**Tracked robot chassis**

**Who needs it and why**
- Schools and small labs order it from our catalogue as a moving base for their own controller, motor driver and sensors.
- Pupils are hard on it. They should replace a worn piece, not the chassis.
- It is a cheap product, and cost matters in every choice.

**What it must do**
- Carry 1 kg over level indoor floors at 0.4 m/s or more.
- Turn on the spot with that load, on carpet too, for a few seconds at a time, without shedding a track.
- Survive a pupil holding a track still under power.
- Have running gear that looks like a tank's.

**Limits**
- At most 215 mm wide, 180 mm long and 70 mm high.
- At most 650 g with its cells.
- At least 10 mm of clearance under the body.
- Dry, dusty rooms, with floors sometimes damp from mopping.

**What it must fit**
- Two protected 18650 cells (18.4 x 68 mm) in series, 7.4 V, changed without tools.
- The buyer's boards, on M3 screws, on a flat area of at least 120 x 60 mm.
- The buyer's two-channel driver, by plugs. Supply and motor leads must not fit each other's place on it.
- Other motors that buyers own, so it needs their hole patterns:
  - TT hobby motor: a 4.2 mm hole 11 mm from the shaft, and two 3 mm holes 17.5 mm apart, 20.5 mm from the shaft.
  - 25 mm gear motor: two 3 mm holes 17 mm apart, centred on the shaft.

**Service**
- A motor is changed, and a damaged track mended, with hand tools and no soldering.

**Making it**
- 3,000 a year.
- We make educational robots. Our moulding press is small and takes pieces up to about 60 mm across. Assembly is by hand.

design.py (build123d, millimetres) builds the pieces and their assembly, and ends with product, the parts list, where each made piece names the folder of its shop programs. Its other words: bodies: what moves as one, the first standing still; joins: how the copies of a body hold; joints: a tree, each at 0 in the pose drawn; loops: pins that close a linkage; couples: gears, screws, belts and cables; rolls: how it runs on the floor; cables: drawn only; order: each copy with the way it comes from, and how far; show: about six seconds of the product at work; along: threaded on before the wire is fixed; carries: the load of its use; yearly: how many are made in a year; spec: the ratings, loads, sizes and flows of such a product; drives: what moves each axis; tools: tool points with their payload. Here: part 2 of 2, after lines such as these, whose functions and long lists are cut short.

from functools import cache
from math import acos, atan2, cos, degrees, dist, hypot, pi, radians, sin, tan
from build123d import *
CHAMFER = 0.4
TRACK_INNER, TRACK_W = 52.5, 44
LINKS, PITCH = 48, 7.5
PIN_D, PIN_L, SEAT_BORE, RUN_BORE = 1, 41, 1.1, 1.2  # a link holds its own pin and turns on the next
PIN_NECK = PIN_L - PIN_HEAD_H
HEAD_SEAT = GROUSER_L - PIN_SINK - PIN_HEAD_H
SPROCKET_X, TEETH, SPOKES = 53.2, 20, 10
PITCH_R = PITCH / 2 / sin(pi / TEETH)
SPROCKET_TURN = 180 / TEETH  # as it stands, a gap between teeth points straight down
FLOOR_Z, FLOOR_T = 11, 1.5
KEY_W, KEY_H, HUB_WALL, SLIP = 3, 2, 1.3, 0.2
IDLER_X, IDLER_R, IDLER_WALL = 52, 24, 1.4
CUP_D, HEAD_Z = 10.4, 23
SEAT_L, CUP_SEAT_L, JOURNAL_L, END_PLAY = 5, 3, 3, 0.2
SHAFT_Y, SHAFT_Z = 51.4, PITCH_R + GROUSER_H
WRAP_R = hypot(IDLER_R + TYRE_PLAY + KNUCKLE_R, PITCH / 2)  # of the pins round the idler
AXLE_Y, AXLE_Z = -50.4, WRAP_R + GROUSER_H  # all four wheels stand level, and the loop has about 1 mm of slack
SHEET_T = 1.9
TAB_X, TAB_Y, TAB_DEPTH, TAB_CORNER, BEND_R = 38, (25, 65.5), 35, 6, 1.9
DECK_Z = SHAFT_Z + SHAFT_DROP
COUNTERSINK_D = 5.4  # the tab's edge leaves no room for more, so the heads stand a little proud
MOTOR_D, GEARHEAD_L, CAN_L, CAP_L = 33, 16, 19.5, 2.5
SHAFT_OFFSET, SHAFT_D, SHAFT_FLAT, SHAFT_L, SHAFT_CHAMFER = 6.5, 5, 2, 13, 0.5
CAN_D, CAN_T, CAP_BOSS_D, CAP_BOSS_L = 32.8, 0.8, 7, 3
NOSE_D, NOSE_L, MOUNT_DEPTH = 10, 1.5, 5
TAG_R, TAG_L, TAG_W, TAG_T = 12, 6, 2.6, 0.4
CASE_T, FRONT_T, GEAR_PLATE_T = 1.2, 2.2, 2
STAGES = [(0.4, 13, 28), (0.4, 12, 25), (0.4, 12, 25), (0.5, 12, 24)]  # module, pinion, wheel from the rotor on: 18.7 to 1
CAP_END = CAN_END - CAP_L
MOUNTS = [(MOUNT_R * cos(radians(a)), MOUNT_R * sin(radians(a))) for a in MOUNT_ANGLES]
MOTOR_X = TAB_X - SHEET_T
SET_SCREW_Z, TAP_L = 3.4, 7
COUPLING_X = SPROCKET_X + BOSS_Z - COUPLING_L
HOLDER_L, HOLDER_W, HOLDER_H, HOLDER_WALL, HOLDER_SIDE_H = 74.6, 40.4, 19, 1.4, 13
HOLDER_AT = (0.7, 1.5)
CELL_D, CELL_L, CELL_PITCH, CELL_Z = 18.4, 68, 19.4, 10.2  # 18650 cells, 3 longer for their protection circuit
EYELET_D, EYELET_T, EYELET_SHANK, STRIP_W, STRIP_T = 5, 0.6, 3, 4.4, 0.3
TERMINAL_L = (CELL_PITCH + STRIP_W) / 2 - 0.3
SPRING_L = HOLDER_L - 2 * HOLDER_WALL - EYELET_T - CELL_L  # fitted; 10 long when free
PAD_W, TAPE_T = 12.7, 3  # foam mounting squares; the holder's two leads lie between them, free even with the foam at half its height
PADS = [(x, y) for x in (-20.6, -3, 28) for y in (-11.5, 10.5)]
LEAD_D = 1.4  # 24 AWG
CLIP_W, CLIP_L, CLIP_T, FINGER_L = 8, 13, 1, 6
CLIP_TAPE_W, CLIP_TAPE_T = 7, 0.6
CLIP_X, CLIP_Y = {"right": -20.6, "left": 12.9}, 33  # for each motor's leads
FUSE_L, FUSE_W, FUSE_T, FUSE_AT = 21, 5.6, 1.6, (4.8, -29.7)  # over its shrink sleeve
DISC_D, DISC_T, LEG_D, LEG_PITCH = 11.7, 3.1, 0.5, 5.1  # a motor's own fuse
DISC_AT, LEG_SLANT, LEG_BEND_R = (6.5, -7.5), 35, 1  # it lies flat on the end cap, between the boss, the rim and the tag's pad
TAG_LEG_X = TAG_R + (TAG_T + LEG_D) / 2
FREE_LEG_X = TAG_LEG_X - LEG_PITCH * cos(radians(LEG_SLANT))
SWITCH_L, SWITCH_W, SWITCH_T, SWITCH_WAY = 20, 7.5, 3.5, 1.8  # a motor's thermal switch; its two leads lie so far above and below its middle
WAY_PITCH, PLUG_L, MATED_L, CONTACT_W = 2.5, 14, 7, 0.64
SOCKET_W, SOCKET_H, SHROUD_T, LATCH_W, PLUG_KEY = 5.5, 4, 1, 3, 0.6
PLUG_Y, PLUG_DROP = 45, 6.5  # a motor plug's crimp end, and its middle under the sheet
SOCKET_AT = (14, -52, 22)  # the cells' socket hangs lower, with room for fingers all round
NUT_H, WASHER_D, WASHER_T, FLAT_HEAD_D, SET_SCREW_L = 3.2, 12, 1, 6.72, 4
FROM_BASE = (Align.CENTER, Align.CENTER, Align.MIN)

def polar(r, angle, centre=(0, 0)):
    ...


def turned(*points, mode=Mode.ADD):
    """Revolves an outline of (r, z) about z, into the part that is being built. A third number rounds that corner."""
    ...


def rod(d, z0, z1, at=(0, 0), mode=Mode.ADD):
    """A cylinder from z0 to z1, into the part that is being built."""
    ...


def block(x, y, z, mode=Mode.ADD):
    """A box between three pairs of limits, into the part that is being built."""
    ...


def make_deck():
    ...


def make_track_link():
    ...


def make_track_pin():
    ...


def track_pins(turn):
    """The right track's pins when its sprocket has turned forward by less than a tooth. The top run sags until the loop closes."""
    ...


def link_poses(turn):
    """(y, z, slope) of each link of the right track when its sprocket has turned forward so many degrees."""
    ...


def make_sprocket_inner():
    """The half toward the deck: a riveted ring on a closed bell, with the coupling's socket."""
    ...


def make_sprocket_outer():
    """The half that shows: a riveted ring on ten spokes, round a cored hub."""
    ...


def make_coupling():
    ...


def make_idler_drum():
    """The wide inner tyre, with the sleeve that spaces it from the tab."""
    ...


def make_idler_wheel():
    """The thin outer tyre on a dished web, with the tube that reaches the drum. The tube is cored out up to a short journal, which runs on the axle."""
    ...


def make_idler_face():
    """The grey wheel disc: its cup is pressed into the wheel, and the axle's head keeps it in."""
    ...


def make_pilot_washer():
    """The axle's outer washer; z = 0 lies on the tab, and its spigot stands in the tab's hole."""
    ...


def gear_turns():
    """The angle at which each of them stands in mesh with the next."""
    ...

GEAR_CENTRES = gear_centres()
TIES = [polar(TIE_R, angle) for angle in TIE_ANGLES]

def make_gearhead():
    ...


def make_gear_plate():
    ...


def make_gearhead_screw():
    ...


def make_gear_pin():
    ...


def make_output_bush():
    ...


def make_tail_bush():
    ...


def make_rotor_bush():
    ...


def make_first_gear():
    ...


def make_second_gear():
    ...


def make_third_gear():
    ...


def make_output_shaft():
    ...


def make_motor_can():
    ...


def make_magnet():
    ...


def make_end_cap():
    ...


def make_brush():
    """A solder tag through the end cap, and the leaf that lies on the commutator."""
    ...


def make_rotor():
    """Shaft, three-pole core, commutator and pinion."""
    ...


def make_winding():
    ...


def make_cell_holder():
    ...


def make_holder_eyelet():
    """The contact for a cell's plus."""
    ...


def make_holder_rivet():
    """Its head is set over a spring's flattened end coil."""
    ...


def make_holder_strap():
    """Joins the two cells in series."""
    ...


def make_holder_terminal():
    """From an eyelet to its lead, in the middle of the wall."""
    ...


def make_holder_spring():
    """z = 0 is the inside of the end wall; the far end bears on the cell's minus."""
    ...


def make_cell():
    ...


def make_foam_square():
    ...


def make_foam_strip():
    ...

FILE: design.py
def make_lead_clip():
    """z = 0 is its taped face. The leads slide in sideways over the finger, which keeps their weight off the motor's tags."""
    edge, under = CLIP_W / 2, -CLIP_T - LEAD_D
    with BuildPart() as clip:
        block((-edge, edge), (-CLIP_L / 2, CLIP_L / 2), (-CLIP_T, 0))
        fillet(clip.edges().filter_by(Axis.Z), CLIP_T)
        with BuildSketch(Plane.XZ):
            Polygon((-edge, -CLIP_T), (-edge, under - CLIP_T), (edge, under - CLIP_T), (edge, under), (edge - CLIP_T, under + LEAD_D / 3),
                    (edge - CLIP_T, under), (CLIP_T - edge, under), (CLIP_T - edge, -CLIP_T), align=None)
        extrude(amount=FINGER_L / 2, both=True)
    return clip.part


def make_fuse():
    """A resettable strap fuse in its sleeve; a lead is soldered to each end."""
    with BuildPart() as fuse:
        Box(FUSE_W, FUSE_L, FUSE_T, align=FROM_BASE)
        fillet(fuse.edges().filter_by(Axis.Y), FUSE_T / 4)
    return fuse.part


def make_motor_fuse():
    """A resettable disc fuse that lies on the end cap. Its legs are bent to lie along a tag: one is soldered to it, the lead to the other."""
    with BuildPart() as fuse:
        rod(DISC_D, -DISC_T, 0)
        fillet(fuse.edges().filter_by(GeomType.CIRCLE), DISC_T / 3)
        for side, leg_x in ((1, TAG_LEG_X), (-1, FREE_LEG_X)):
            root, x = polar(side * LEG_PITCH / 2, -LEG_SLANT), leg_x - DISC_AT[0]
            with BuildLine(Plane.XY.offset(-DISC_T / 2)) as leg:
                FilletPolyline(root, (x, root[1] + (x - root[0]) / tan(radians(LEG_SLANT))), (x, TAG_W / 2 - DISC_AT[1]), radius=LEG_BEND_R)
            with BuildSketch(Plane(leg.line @ 0, z_dir=leg.line % 0)):
                Circle(LEG_D / 2)
            sweep()
    return fuse.part


def make_motor_switch():
    """A thermal switch that lies along the can, on the side toward the deck's end. x = 0 is its glued face, and both leads leave it at z = 0."""
    with BuildPart() as switch:
        block((0, SWITCH_T), (-SWITCH_W / 2, SWITCH_W / 2), (0, SWITCH_L))
        fillet(switch.edges().filter_by(Axis.Z), SWITCH_T / 4)
    return switch.part


def ways(d, y0, y1, mode):
    """A cylinder on each of a housing's two ways, into the part that is being built."""
    with BuildSketch(Plane.XZ.offset(-y0)) as section:
        with GridLocations(WAY_PITCH, 1, 2, 1):
            Circle(d / 2)
    extrude(section.sketch, amount=y0 - y1, mode=mode)


def make_lead_socket():
    """The cells' connector: two sunken socket contacts, a key and a latch."""
    x, z, latch = SOCKET_W / 2, SOCKET_H / 2, (-LATCH_W / 2, LATCH_W / 2)
    with BuildPart() as socket:
        block((-x, x), (0, PLUG_L), (-z, z))
        chamfer(socket.edges().group_by(Axis.Y)[-1], CHAMFER)
        block((-PLUG_KEY / 2, PLUG_KEY / 2), (0, PLUG_L - CHAMFER), (z, z + PLUG_KEY))
        block(latch, (MATED_L / 2, MATED_L / 2 + SHROUD_T), (-z, -z - 3 * SHROUD_T))
        block(latch, (0, PLUG_L - MATED_L / 2), (-z - 2 * SHROUD_T, -z - 3 * SHROUD_T))
        block(latch, (PLUG_L - MATED_L / 2 - SHROUD_T, PLUG_L - MATED_L / 2), (-z - 2 * SHROUD_T + PLUG_KEY, -z - 2 * SHROUD_T))
        ways(LEAD_D + SLIP, 0, MATED_L / 2, Mode.SUBTRACT)
        ways(CONTACT_W + SLIP, MATED_L, PLUG_L, Mode.SUBTRACT)
    return socket.part


def make_motor_plug():
    """A motor's connector: two pins in a shroud, with a keyway and a catch."""
    x, z, mouth = (SOCKET_W + SLIP) / 2, (SOCKET_H + SLIP) / 2, (PLUG_L - MATED_L, PLUG_L)
    with BuildPart() as plug:
        block((-SOCKET_W / 2, SOCKET_W / 2), (0, mouth[0]), (-z, z))
        block((-x - SHROUD_T, x + SHROUD_T), (mouth[0] - SHROUD_T, PLUG_L), (-z - SHROUD_T, z + SHROUD_T))
        block((-x, x), mouth, (-z, z), Mode.SUBTRACT)
        block((-(PLUG_KEY + SLIP) / 2, (PLUG_KEY + SLIP) / 2), mouth, (z, z + PLUG_KEY), Mode.SUBTRACT)
        with BuildSketch(Plane.YZ):
            Polygon((PLUG_L, -z - SHROUD_T), (PLUG_L - 2 * SHROUD_T, -z - SHROUD_T), (PLUG_L - 2 * SHROUD_T, -z - SHROUD_T - PLUG_KEY), align=None)
        extrude(amount=LATCH_W / 2, both=True)
        ways(LEAD_D + SLIP, 0, MATED_L / 2, Mode.SUBTRACT)
        ways(CONTACT_W, mouth[0], PLUG_L - 2 * SHROUD_T, Mode.ADD)
    return plug.part


# ======================================================================== fasteners, bought

def socket_screw(d, length, head_d, key):
    with BuildPart() as screw:
        turned((0, -length), (0.38 * d, -length), (d / 2, 0.12 * d - length), (d / 2, 0), (head_d / 2, 0), (head_d / 2, 0.9 * d), (head_d / 2 - 0.1 * d, d), (0, d))
        with BuildSketch(Plane.XY.offset(d)):
            RegularPolygon(key / 2, 6, major_radius=False)
        extrude(amount=-0.55 * d, mode=Mode.SUBTRACT)
    return screw.part


def make_axle_screw():
    return socket_screw(4, 50, 7, 3)


def make_sprocket_screw():
    return socket_screw(3, 8, 5.5, 2.5)


def make_motor_screw():
    with BuildPart() as screw:
        turned((0, -6), (1.2, -6), (1.5, -5.7), (1.5, 1.5 - FLAT_HEAD_D / 2), (FLAT_HEAD_D / 2, 0), (0, 0))
        with BuildSketch():
            RegularPolygon(1, 6, major_radius=False)
        extrude(amount=-1.3, mode=Mode.SUBTRACT)
    return screw.part


def make_set_screw():
    with BuildPart() as screw:
        turned((0, -SET_SCREW_L), (1.15, -SET_SCREW_L), (1.5, 0.35 - SET_SCREW_L), (1.5, 0), (0, 0))
        with BuildSketch():
            RegularPolygon(0.75, 6, major_radius=False)
        extrude(amount=-1.5, mode=Mode.SUBTRACT)
    return screw.part


def make_axle_nut():
    with BuildPart() as nut:
        with BuildSketch():
            RegularPolygon(3.5, 6, major_radius=False)
        extrude(amount=NUT_H)
        turned((2, 0), (3.5, 0), (4.2, 0.4), (4.2, NUT_H - 0.4), (3.5, NUT_H), (2, NUT_H), mode=Mode.INTERSECT)
    return nut.part


def make_axle_washer():
    with BuildPart() as washer:
        turned((2.15, 0), (WASHER_D / 2, 0), (WASHER_D / 2, WASHER_T), (2.15, WASHER_T))
    return washer.part


# ======================================================================== places

SIDES = {"right": Location(), "left": Rot(0, 0, 180)}
HAND = {"right": 1, "left": -1}


def outward(x, y, z):
    """On the right side: a piece's z points outward, its x to the front, its y up."""
    return Location(Plane.YZ.offset(x)) * Pos(y, z)


LINK_PLACES = [Location((TRACK_INNER, y, z), (slope, 0, 0)) for y, z, slope in link_poses(0)]
PIN_PLACES = [outward(TRACK_INNER + HEAD_SEAT - PIN_NECK, *pin) for pin in track_pins(0)]
MOTOR = outward(MOTOR_X, SHAFT_Y - SHAFT_OFFSET, SHAFT_Z)
GEARS = [MOTOR * Pos(*at) * Rot(0, 0, turn) for at, turn in zip(GEAR_CENTRES, gear_turns())]
SPROCKET = outward(SPROCKET_X, SHAFT_Y, SHAFT_Z) * Rot(0, 0, SPROCKET_TURN)
COUPLING = outward(COUPLING_X, SHAFT_Y, SHAFT_Z) * Rot(0, 0, SPROCKET_TURN)
IDLER = outward(IDLER_X, AXLE_Y, AXLE_Z)
UNDERSIDE = DECK_Z - SHEET_T
TAPE_Z, CLIP_Z, PLUG_Z = UNDERSIDE - TAPE_T, UNDERSIDE - CLIP_TAPE_T, UNDERSIDE - PLUG_DROP
CLIPS = [Location((CLIP_X[side], hand * CLIP_Y, CLIP_Z)) for side, hand in HAND.items()]
HOLDER = Location((*HOLDER_AT, TAPE_Z), (180, 0, 0))
BAYS = [HOLDER * Rot(0, 0, turn) * Location(Plane.YZ.offset(HOLDER_WALL - HOLDER_L / 2)) * Pos(CELL_PITCH / 2, CELL_Z) for turn in (0, 180)]  # from minus to plus

if __name__ == "__main__":
    def pair(piece, *places):
        """A piece at its places on the right side, then on the left."""
        return [side * place * piece for side in SIDES.values() for place in places]

    eyelet, rivet, terminal, spring, cell = make_holder_eyelet(), make_holder_rivet(), make_holder_terminal(), make_holder_spring(), make_cell()
    square, foam_strip, clip, plug = make_foam_square(), make_foam_strip(), make_lead_clip(), make_motor_plug()
    assembly = Compound(children=[
        Location((0, 0, DECK_Z)) * make_deck(),  # Deck-1
        *pair(make_gearhead(), MOTOR),  # Gearhead
        *pair(make_gear_plate(), MOTOR),  # Gear plate
        *pair(make_gearhead_screw(), *[MOTOR * Pos(*at) for at in TIES]),  # Gearhead screw
        *pair(make_gear_pin(), *[MOTOR * Pos(*at) for at in GEAR_CENTRES[1:-1]]),  # Gear pin
        *pair(make_output_bush(), MOTOR * Pos(SHAFT_OFFSET, 0, -FRONT_T - 0.2)),  # Output bush
        *pair(make_tail_bush(), MOTOR * Pos(SHAFT_OFFSET, 0, -GEARHEAD_L)),  # Tail bush
        *pair(make_motor_can(), MOTOR),  # Motor can
        *pair(make_magnet(), MOTOR * Rot(0, 0, 30), MOTOR * Rot(0, 0, 210)),  # Magnet
        *pair(make_end_cap(), MOTOR),  # End cap
        *pair(make_brush(), MOTOR, MOTOR * Rot(0, 0, 180)),  # Brush with tag
        *pair(make_rotor_bush(), MOTOR * Pos(0, 0, -GEARHEAD_L), MOTOR * Pos(0, 0, CAP_END - 1)),  # Rotor bush
        *pair(make_rotor(), GEARS[0]),  # Rotor
        *pair(make_winding(), *[GEARS[0] * Rot(0, 0, turn) for turn in (0, 120, 240)]),  # Winding
        *pair(make_first_gear(), GEARS[1]),  # First gear
        *pair(make_second_gear(), GEARS[2]),  # Second gear
        *pair(make_third_gear(), GEARS[3]),  # Third gear
        *pair(make_output_shaft(), GEARS[4]),  # Output shaft
        *pair(make_motor_screw(), *[MOTOR * Pos(*at, SHEET_T + (FLAT_HEAD_D - COUNTERSINK_D) / 2) for at in MOUNTS]),  # Motor screw
        *pair(make_coupling(), COUPLING),  # Coupling
        *pair(make_set_screw(), COUPLING * Pos(0, -SHAFT_FLAT - SET_SCREW_L, SET_SCREW_Z) * Rot(90, 0, 0)),  # Set screw
        *pair(make_sprocket_inner(), SPROCKET),  # Sprocket inner
        *pair(make_sprocket_outer(), SPROCKET),  # Sprocket outer
        *pair(make_sprocket_screw(), SPROCKET * Pos(0, 0, FLOOR_Z + 2 * FLOOR_T)),  # Sprocket screw
        *pair(make_idler_drum(), IDLER),  # Idler drum
        *pair(make_idler_wheel(), IDLER),  # Idler wheel
        *pair(make_idler_face(), IDLER),  # Idler face
        *pair(make_axle_screw(), IDLER * Pos(0, 0, HEAD_Z + END_PLAY)),  # Axle screw
        *pair(make_axle_nut(), outward(TAB_X + WASHER_T, AXLE_Y, AXLE_Z), outward(MOTOR_X - WASHER_T - NUT_H, AXLE_Y, AXLE_Z)),  # Axle nut
        *pair(make_pilot_washer(), outward(TAB_X, AXLE_Y, AXLE_Z)),  # Pilot washer
        *pair(make_axle_washer(), outward(MOTOR_X - WASHER_T, AXLE_Y, AXLE_Z)),  # Axle washer
        *pair(make_track_link(), *LINK_PLACES),  # Track link
        *pair(make_track_pin(), *PIN_PLACES),  # Track pin
        *[Location((*at, TAPE_Z)) * square for at in PADS],  # Foam square
        HOLDER * make_cell_holder(),  # Cell holder-1
        *[bay * Location((0, 0, HOLDER_L - 2 * HOLDER_WALL), (180, 0, 0)) * eyelet for bay in BAYS],  # Holder eyelet
        *[bay * rivet for bay in BAYS],  # Holder rivet
        BAYS[0] * Pos(-CELL_PITCH / 2, 0) * make_holder_strap(),  # Holder strap-1
        *[BAYS[1] * Pos(-CELL_PITCH / 2, 0) * Rot(0, 0, turn) * Pos((CELL_PITCH + STRIP_W - TERMINAL_L) / 2, 0) * terminal for turn in (0, 180)],  # Holder terminal
        *[bay * spring for bay in BAYS],  # Holder spring
        *[bay * Pos(0, 0, SPRING_L) * cell for bay in BAYS],  # Cell
        *[place * foam_strip for place in (*CLIPS, Location((*FUSE_AT, CLIP_Z)))],  # Foam strip
        *[place * clip for place in CLIPS],  # Lead clip
        Location((*FUSE_AT, CLIP_Z - FUSE_T)) * make_fuse(),  # Fuse-1
        Location(SOCKET_AT, (0, 0, 180)) * make_lead_socket(),  # Lead socket-1
        *pair(make_motor_fuse(), MOTOR * Pos(*DISC_AT, CAP_END)),  # Motor fuse
        *pair(make_motor_switch(), MOTOR * Pos(CAN_D / 2, 0, CAP_END)),  # Motor switch
        *[Location((CLIP_X[side], hand * PLUG_Y, PLUG_Z)) * SIDES[side] * plug for side, hand in HAND.items()],  # Motor plug
    ])


# ======================================================================== how it holds, moves and goes together

ACROSS = [-1, 0, 0]  # a positive turn of a wheel drives forward
BEND_IN, BEND_BACK = 45, 15  # degrees that a free hinge of the track allows
LEAD_LINK = LINKS - TEETH // 4  # the link at the sprocket's tip; the rest of its track hangs on it
RIDE = 90 - 360 // TEETH  # degrees each way for which that link stays in the teeth
SHOW_STEP = 6

# The gear motor's parts: finish, grams, copies in one motor
MOTOR_PARTS = {"Gearhead": ("zinc", 24, 1), "Gear plate": ("zinc", 8, 1), "Gearhead screw": ("zinc steel", 0.4, 2), "Gear pin": ("steel", 0.2, 3), "Output bush": ("bronze", 0.9, 1),
               "Tail bush": ("bronze", 0.2, 1), "Motor can": ("zinc steel", 17, 1), "Magnet": ("dark grey plastic", 6, 2), "End cap": ("black plastic", 2.5, 1), "Brush with tag": ("brass", 0.2, 2),
               "Rotor bush": ("bronze", 0.2, 2), "Rotor": ("steel", 14.5, 1), "Winding": ("copper", 2.7, 3), "First gear": ("steel", 2.1, 1), "Second gear": ("steel", 1.7, 1),
               "Third gear": ("steel", 2, 1), "Output shaft": ("steel", 4.8, 1)}
TRAIN = ["Rotor", "First gear", "Second gear", "Third gear", "Output shaft"]


def copies(piece, side, each=1):
    """The names of a piece's copies on one side."""
    return [f"{piece}-{k + 1 + each * (side == 'left')}" for k in range(each)]


def one(piece, side):
    return copies(piece, side)[0]


def spot(side, x, y, z):
    """A point of the right side, or its twin on the left."""
    return [HAND[side] * x, HAND[side] * y, z]


def bends(turn):
    """The angle at each pin of the right track, between the link before it and its own."""
    slopes = [slope for _, _, slope in link_poses(turn)]
    return [(b - a + 180) % 360 - 180 for a, b in zip(slopes[-1:] + slopes, slopes)]


def bodies(side):
    return {f"{side} sprocket": [one(piece, side) for piece in ("Output shaft", "Coupling", "Set screw", "Sprocket inner", "Sprocket outer", "Sprocket screw")],
            f"{side} idler": [one(piece, side) for piece in ("Idler drum", "Idler wheel", "Idler face")],
            f"{side} rotor": [one("Rotor", side), *copies("Winding", side, 3)],
            **{f"{side} {gear.lower()}": [one(gear, side)] for gear in TRAIN[1:-1]},
            **{f"{side} link {k}": list(both) for k, both in enumerate(zip(copies("Track link", side, LINKS), copies("Track pin", side, LINKS)), 1)}}


def joins(side):
    return [[one("Idler drum", side), one("Idler wheel", side), "press"], [one("Idler face", side), one("Idler wheel", side), "press"],
            [one("Motor fuse", side), copies("Brush with tag", side, 2)[0], "solder"],
            [one("Motor switch", side), one("Motor can", side), "glue"],
            *[[pin, link, "press"] for pin, link in zip(copies("Track pin", side, LINKS), copies("Track link", side, LINKS))]]


def joints(side):
    def wheel(name, x, y, z):
        return {"name": f"{side} {name}", "type": "hinge", "on": "frame", "moves": f"{side} {name}", "at": spot(side, x, y, z), "axis": ACROSS}
    middle, pins, drawn = TRACK_INNER + TRACK_W / 2, track_pins(0), bends(0)
    return [wheel("sprocket", MOTOR_X, SHAFT_Y, SHAFT_Z), wheel("idler", IDLER_X, AXLE_Y, AXLE_Z),
            *[wheel(gear.lower(), MOTOR_X - GEARHEAD_L / 2, SHAFT_Y - SHAFT_OFFSET + x, SHAFT_Z + y) for gear, (x, y) in zip(TRAIN[:-1], GEAR_CENTRES)],
            # The track runs on without end, and has no pin in the frame and no stop. This joint is the path of one link while the sprocket's teeth carry it
            {"name": f"{side} track", "type": "hinge", "on": "frame", "moves": f"{side} link {LEAD_LINK + 1}", "at": spot(side, middle, SHAFT_Y, SHAFT_Z), "axis": ACROSS, "range": [-RIDE, RIDE], "limp": True},
            *[{"name": f"{side} pin {k + 1}", "type": "hinge", "on": f"{side} link {k or LINKS}", "moves": f"{side} link {k + 1}", "at": spot(side, middle, *pins[k]), "axis": spot(side, 1, 0, 0),
               "range": [round(-BEND_IN - drawn[k], 1), round(BEND_BACK - drawn[k], 1)], "limp": True} for k in [*range(LEAD_LINK + 1, LINKS), *range(LEAD_LINK)]]]


def couples(side):
    """The gearbox's four stages, and the sprocket's teeth in the track's windows. The idler carries no drive: it runs free in the track."""
    names = [f"{side} {gear.lower()}" for gear in TRAIN[:-1]] + [f"{side} sprocket"]
    return [*[{"follows": names[k], "drive": names[k + 1], "ratio": -wheel / pinion, "between": [one(TRAIN[k], side), one(TRAIN[k + 1], side)]}
              for k, (_, pinion, wheel) in reversed(list(enumerate(STAGES)))],
            {"follows": f"{side} track", "drive": f"{side} sprocket", "ratio": 1, "between": [copies("Track link", side, LINKS)[LEAD_LINK], one("Sprocket outer", side)]}]


def put(name, way, travel=20):
    return {"put": [name], "from": way, "travel": travel}

def idler_steps(side):
    """The outer nut sets the wheel's end play on the bench. A key then holds the axle in the middle of its hole and keeps it from turning,
    and the inner nut is driven along the axle while the motor's place is still empty. Once the track is on, that nut is eased to set the sag, with all four wheels on a flat table."""
    out, back, nuts = spot(side, 1, 0, 0), spot(side, -1, 0, 0), copies("Axle nut", side, 2)
    return [{"group": f"{side} idler", "steps": [{"put": [one("Idler wheel", side)]}, put(one("Idler drum", side), back), put(one("Idler face", side), out), put(one("Axle screw", side), out, 60),
                                                 put(nuts[0], back), put(one("Pilot washer", side), back)]},
            put(f"@{side} idler", out), put(one("Axle washer", side), back), put(nuts[1], back)]


def drive_steps(side):
    """Fuse, thermal switch and leads are fitted to the motor on the bench. It goes in, and comes out, past the holder and the clips."""
    out, back = spot(side, 1, 0, 0), spot(side, -1, 0, 0)
    return [{"group": f"{side} motor", "steps": [{"put": [name for piece, (_, _, each) in MOTOR_PARTS.items() for name in copies(piece, side, each)]}, put(one("Motor fuse", side), back),
                                                 put(one("Motor switch", side), spot(side, 0, 1, 0))]},
            {"put": [f"@{side} motor"], "path": [spot(side, -SHAFT_L - 1, 0, 0), [0, 0, -45]]},
            {"put": copies("Motor screw", side, 3), "from": out, "travel": 15},
            {"group": f"{side} sprocket", "steps": [{"put": [one("Sprocket inner", side)]}, put(one("Sprocket outer", side), out), put(one("Coupling", side), back), put(one("Sprocket screw", side), out, 30)]},
            put(f"@{side} sprocket", out), put(one("Set screw", side), spot(side, 0, *polar(1, SPROCKET_TURN - 90)))]


def track_steps(side):
    """Link by link from the middle of the top run; the last link is hooked in from inside the loop, and two pins close it."""
    # The band is really pinned up on the bench, wrapped round the wheels and closed with one pin
    links, pins, poses, first = copies("Track link", side, LINKS), copies("Track pin", side, LINKS), link_poses(0), 2 * LINKS // 3
    steps = []
    for k in [*range(first, LINKS), *range(first)]:
        y, z, slope = poses[k]
        way = {"from": spot(side, 0, *polar(1, slope + 90)), "travel": 15}
        if k == first - 1:
            way = {"turn": {"at": spot(side, 0, y, z), "axis": spot(side, -1, 0, 0), "angle": BEND_IN},
                   "path": [spot(side, 0, *polar(2.4, slope - BEND_IN)), [0, 0, -12], spot(side, TRACK_W + 5, 0, 0)]}
        steps.append({"put": [links[k]], **way})
        if k != first:
            steps.append({"put": [pins[k]], "from": spot(side, 1, 0, 0), "travel": PIN_L + 5})
    return steps + [{"put": [pins[first]], "from": spot(side, 1, 0, 0), "travel": PIN_L + 5}]


def drive(right, left):
    """The sprockets turned so many degrees forward, with the way that the chassis has come, the idlers' turn and the bend at each pin."""
    move = {"roll": (right + left) / 2 * TEETH * PITCH / 360}
    for side, turn in zip(HAND, (right, left)):
        move.update({f"{side} sprocket": turn, f"{side} idler": round(turn * PITCH_R / WRAP_R, 1)})
        move.update({f"{side} pin {k + 1}": round(now - drawn, 4) for k, (now, drawn) in enumerate(zip(bends(HAND[side] * turn), bends(0))) if k != LEAD_LINK})
    return move


def show(*stops):
    steps = []
    for start, end in zip(stops, stops[1:]):
        count = max(abs(b - a) for a, b in zip(start, end)) // SHOW_STEP
        steps += [{"move": drive(*[a + (b - a) * k // count for a, b in zip(start, end)]), "seconds": 0.09, "steady": True} for k in range(1, count + 1)]
    return steps


def lead(colour, *points):
    """A lead through points, each with its direction."""
    return {"d": LEAD_D, "finish": f"{colour} plastic", "through": [["frame", list(at), list(heading)] for at, heading in points]}


def tag(side):
    """The motor's tag that is nearer the middle of the deck."""
    return spot(side, MOTOR_X + CAP_END - TAG_L, SHAFT_Y - SHAFT_OFFSET - TAG_R, SHAFT_Z), spot(side, -1, 0, 0)


def fuse_leg(side):
    """The free leg of the fuse on its other tag."""
    return spot(side, MOTOR_X + CAP_END - (DISC_T + LEG_D) / 2, SHAFT_Y - SHAFT_OFFSET + FREE_LEG_X, SHAFT_Z), spot(side, -1, 0, 0)


def switch_way(side, which):
    """At the thermal switch's end: the upper lead (1) runs out of it, the lower one (-1) into it."""
    return spot(side, MOTOR_X + CAP_END, SHAFT_Y - SHAFT_OFFSET + (CAN_D + SWITCH_T) / 2, SHAFT_Z + which * SWITCH_WAY), spot(side, -which, 0, 0)


def terminal_at(which):
    return (HOLDER_AT[0] + HOLDER_L / 2 - HOLDER_WALL + STRIP_T, HOLDER_AT[1] + which * (LEAD_D / 2 + 0.1), TAPE_Z - CELL_Z), (1, 0, 0)


def on_holder(x, y, *heading):
    """Lying on the holder's back, 1.6 under the deck."""
    return (x, y, TAPE_Z + LEAD_D / 2), (*heading, 0)


def fuse_end(which):
    return (FUSE_AT[0], FUSE_AT[1] + which * FUSE_L / 2, CLIP_Z - FUSE_T / 2), (0, -1, 0)


def in_clip(side, lane):
    """Through a clip toward the deck's end, so many leads right of its middle."""
    return [((CLIP_X[side] + lane * LEAD_D, HAND[side] * (CLIP_Y + end * FINGER_L / 2), CLIP_Z - CLIP_T - LEAD_D / 2), (0, HAND[side], 0)) for end in (-1, 1)]


def plug_way(side, which):
    return (CLIP_X[side] + which * WAY_PITCH / 2, HAND[side] * PLUG_Y, PLUG_Z), (0, HAND[side], 0)


def socket_way(which):
    return (SOCKET_AT[0] + which * WAY_PITCH / 2, *SOCKET_AT[1:]), (0, -1, 0)


GREY = "#5f6878 plastic"
GEAR_MOTOR = "33GB-520 gear motor 6-12 V, 170-350 rpm, with 18.7:1 spur gearbox"
CELL_HOLDER = "battery holder for 2 x 18650 in series, with leads"
TAPED = {**{f"Foam square-{k + 1}": "Cell holder-1" for k in range(len(PADS))}, "Foam strip-1": "Lead clip-1", "Foam strip-2": "Lead clip-2", "Foam strip-3": "Fuse-1"}
BELOW = [0, 0, -1]
TAPPED = {"Gearhead": {"threads": [{"male": False, "d": 3, "pitch": 0.5, "from": [*at, 0], "to": [*at, -MOUNT_DEPTH]} for at in MOUNTS]}}

product = {
    "name": "Tracked robot chassis",
    "yearly": 3000,
    "pieces": {
        "Deck": {"folder": "deck", "material": "aluminium 5052-H32", "finish": "black anodised"},
        "Track link": {"folder": "track_link", "material": "acetal (POM)", "finish": "black plastic"},
        "Track pin": {"folder": "track_pin", "material": "stainless steel 304", "finish": "blackened steel"},
        "Sprocket inner": {"folder": "sprocket_inner", "material": "ABS", "finish": GREY},
        "Sprocket outer": {"folder": "sprocket_outer", "material": "ABS", "finish": GREY},
        "Coupling": {"folder": "coupling", "material": "aluminium 6061-T6", "finish": "aluminium"},
        "Idler drum": {"folder": "idler_drum", "material": "ABS", "finish": "black plastic"},
        "Idler wheel": {"folder": "idler_wheel", "material": "ABS", "finish": "black plastic"},
        "Idler face": {"folder": "idler_face", "material": "ABS", "finish": GREY},
        "Pilot washer": {"folder": "pilot_washer", "material": "free-cutting steel 11SMnPb30", "finish": "zinc steel"},
        **{piece: {"bought": GEAR_MOTOR, "finish": finish, "grams": grams, **TAPPED.get(piece, {})} for piece, (finish, grams, _) in MOTOR_PARTS.items()},
        # The M3 screws are bought with a nylon locking patch; the axle's two nuts lock each other through the tab
        "Motor screw": {"bought": "ISO10642 M3x6", "finish": "zinc steel"},
        "Set screw": {"bought": "ISO4026 M3x4", "finish": "blackened steel"},
        "Sprocket screw": {"bought": "ISO4762 M3x8"},
        "Axle screw": {"bought": "ISO4762 M4x50", "finish": "blackened steel"},
        "Axle nut": {"bought": "ISO4032 M4"},
        "Axle washer": {"bought": "large washer ISO 7093 M4, 4.3 x 12 x 1", "material": "steel", "finish": "zinc steel", "grams": 0.8},
        "Cell holder": {"bought": CELL_HOLDER, "material": "ABS", "finish": "black plastic", "grams": 11},
        "Holder eyelet": {"bought": CELL_HOLDER, "material": "brass", "finish": "brass", "grams": 0.15},
        "Holder rivet": {"bought": CELL_HOLDER, "material": "brass", "finish": "brass", "grams": 0.12},
        "Holder spring": {"bought": CELL_HOLDER, "material": "spring steel", "finish": "chrome", "grams": 0.19},
        "Holder strap": {"bought": CELL_HOLDER, "material": "brass", "finish": "brass", "grams": 0.2},
        "Holder terminal": {"bought": CELL_HOLDER, "material": "brass", "finish": "brass", "grams": 0.1},
        "Cell": {"bought": "protected 18650 lithium cell 3.7 V 2600 mAh, 18.4 x 68, with protection circuit", "finish": "dark blue plastic", "grams": 46},
        "Fuse": {"bought": "resettable PTC strap fuse 15 V, 1.2 A hold, 2.7 A trip, sleeved", "finish": "black plastic", "grams": 0.5},
        "Motor fuse": {"bought": "resettable PTC disc fuse 60 V, 0.9 A hold, 1.8 A trip, 0.2 ohm", "finish": "black plastic", "grams": 0.6},
        "Motor switch": {"bought": "thermal switch KSD9700, normally closed, opens at 45 C, 5 A, insulated plastic case 20 x 7.5 x 3.5, with leads", "finish": "black plastic", "grams": 1},
        "Lead socket": {"bought": "JST SMP-02V-BC wire-to-wire connector, 2-way, keyed and latched, crimped socket contacts, 3 A", "material": "PA6", "finish": "black plastic", "grams": 0.5},
        "Motor plug": {"bought": "JST SMR-02V-B wire-to-wire connector, 2-way, keyed and latched, crimped pin contacts, 3 A", "material": "PA6", "finish": "black plastic", "grams": 0.5},
        "Lead clip": {"bought": "stick-on nylon wire clip 13 x 8", "material": "PA6", "finish": "black plastic", "grams": 0.2},
        "Foam square": {"bought": "double-sided acrylic foam tape 12.7 x 12.7 x 3", "material": "foam", "finish": "white plastic", "grams": 0.2},
        "Foam strip": {"bought": "double-sided acrylic foam tape 13 x 7 x 0.6", "material": "foam", "finish": "white plastic", "grams": 0.03},
    },
    "bodies": {"frame": ["Deck-1"], **bodies("right"), **bodies("left")},
    "joins": [*joins("right"), *joins("left"),
              *[[foam, other, "glue"] for foam, held in TAPED.items() for other in ("Deck-1", held)],
              ["Holder rivet-1", "Holder spring-1", "stake"], ["Holder rivet-2", "Holder spring-2", "stake"], ["Cell-1", "Cell holder-1", "snap"], ["Cell-2", "Cell holder-1", "snap"]],
    "joints": [*joints("right"), *joints("left")],
    "loops": [{"between": [f"{side} link {LEAD_LINK}", f"{side} link {LEAD_LINK + 1}"], "at": spot(side, TRACK_INNER + TRACK_W / 2, *track_pins(0)[LEAD_LINK]), "axis": ACROSS} for side in HAND],
    "couples": [*couples("right"), *couples("left")],
    # The torques are estimated from 0.0165 N m/A, 0.45 and 0.93 A less 0.1 unloaded, 18.7:1 and 66 % efficiency.
    # With the payload, driving asks 0.02 N m and a turn on the spot 0.05 on a smooth floor; on carpet it asks 0.10 (0.6 A), which the motors give for the seconds of a turn.
    "drives": [{"joint": f"{side} sprocket", "by": [one("Motor can", side), one("Rotor", side)], "rated": 0.07, "peak": 0.16, "speed": 1230} for side in HAND],
    "tools": [{"on": "Deck-1", "at": [0, 0, DECK_Z], "payload_kg": 1}],
    "carries": [{"on": ["Deck-1"], "newtons": 10}],
    "rolls": {"along": [0, 1, 0], "wheels": []},
    # One rail: two protected cells in series, 7.4 V (8.4 V full); 0.2 A unloaded, 0.9 A at rated torque, 2.1 A at most with both motors stalled; leads and connectors bear 3 A.
    # Each cell cuts off on a short, on overcharge and when empty. The fuse in the plus lead holds 1.2 A and is sure to trip at 2.7 A.
    # Each motor's own fuse warms with the end cap: it holds 0.9 A cold, 0.73 A at 40 C and 0.57 A at 60 C.
    # The winding limits a jam to 0.93 to 1.06 A cold and 0.7 A hot; the fuse cuts in only on a hot motor: with the end cap at about 70 C, and surely at 85 C.
    # The thermal switch on each can, between that fuse and the plug, opens first, at 45 C give or take 5, and closes again as the motor cools.
    # The chassis has no board, hand switch, brake or sensor. The buyer's two-channel H-bridge, with its switch, closes the circuit: its supply lead takes the Lead socket,
    # and each channel one Motor plug. The cells have socket contacts and the motors pins, so neither fits the other's place.
    # The connectors hang on their leads, which slide out of the clips, and are mated between the fingers; no tape takes that force.
    "cables": [
        # From each motor's fuse round the tag to its thermal switch
        *[lead("white", fuse_leg(side), (spot(side, -9.8, 58.1, 26.8), spot(side, 0, 1, 0)), switch_way(side, -1)) for side in HAND],
        lead("red", switch_way("right", 1), ((-17, 55, 31), (-1, 0, 0.4)), ((-27.5, 46, 34.3), (-0.2, -1, 0)), ((-28.5, 30, 33), (0, -1, 0)), ((-24.8, 23.8, 38.6), (0.6, 0, 0.8)),
             *in_clip("right", -0.5), plug_way("right", -1)),
        lead("black", tag("right"), ((-15, 28.5, 31), (-0.7, -0.7, 0.5)), ((-18.8, 24.2, 38), (-0.25, 0, 1)), *in_clip("right", 0.5), plug_way("right", 1)),
        lead("black", switch_way("left", 1), ((17, -57, 31), (1, 0, 0.3)), ((27.5, -50, 34.3), (0.2, 1, 0)), ((28, -36, 33), (0, 1, -0.1)), ((21, -28.5, 31.8), (-1, 0.6, 0)),
             ((15.2, -24, 37.5), (-0.1, 0, 1)), *in_clip("left", 1.5), plug_way("left", 1)),
        lead("red", tag("left"), ((13, -28, 30.8), (0.15, 1, 0.6)), ((13.4, -24, 37.5), (0, 0, 1)), *in_clip("left", 0.5), plug_way("left", -1)),
        lead("red", terminal_at(-1), ((44.2, -0.3, 38.8), (0, -0.15, 1)), on_holder(38, -1, -1, -0.1), on_holder(12, -1.5, -1, 0), on_holder(FUSE_AT[0], -9, 0, -1), fuse_end(1)),
        lead("red", fuse_end(-1), ((6.5, -45.8, 38), (0.3, 0, -1)), ((10, -46, 29), (0.4, -0.1, -1)), socket_way(-1)),
        lead("black", terminal_at(1), ((42.2, 0.5, 38), (0, -0.5, 1)), on_holder(37.5, -3.2, -1, -0.15), on_holder(18, -3.5, -1, 0), on_holder(11, -11, 0, -1),
             *in_clip("left", -1.5), ((9.8, -41.5, 37.5), (0, -0.2, -1)), ((12.5, -44.5, 28), (0.4, -0.4, -1)), socket_way(1)),
    ],
    # Fuse and socket are fitted to the holder's leads on the bench, so nothing is soldered in the chassis.
    "order": [{"put": ["Deck-1"]}, *idler_steps("right"), *idler_steps("left"),
              {"put": list(TAPED), "from": BELOW, "travel": 40},
              {"put": ["Cell holder-1", "Holder strap-1", *[f"Holder {part}-{k}" for part in ("eyelet", "rivet", "terminal", "spring") for k in (1, 2)]], "from": BELOW, "travel": 40},
              {"put": ["Fuse-1", "Lead clip-1", "Lead clip-2"], "from": BELOW, "travel": 40},
              *drive_steps("right"), *drive_steps("left"), *track_steps("right"), *track_steps("left"),
              put("Motor plug-1", [0, 1, 0], 30), {"put": ["Motor plug-2", "Lead socket-1"], "from": [0, -1, 0], "travel": 30},
              {"put": ["Cell-1", "Cell-2"], "from": BELOW, "travel": 30}],
    "show": show((0, 0), (-RIDE, -RIDE), (RIDE, RIDE), (0, 0), (RIDE, -RIDE), (0, 0)),
    "spec": {"grams": 472 + 92, "size": [193, 163, 60], "volts": 7.4},
}
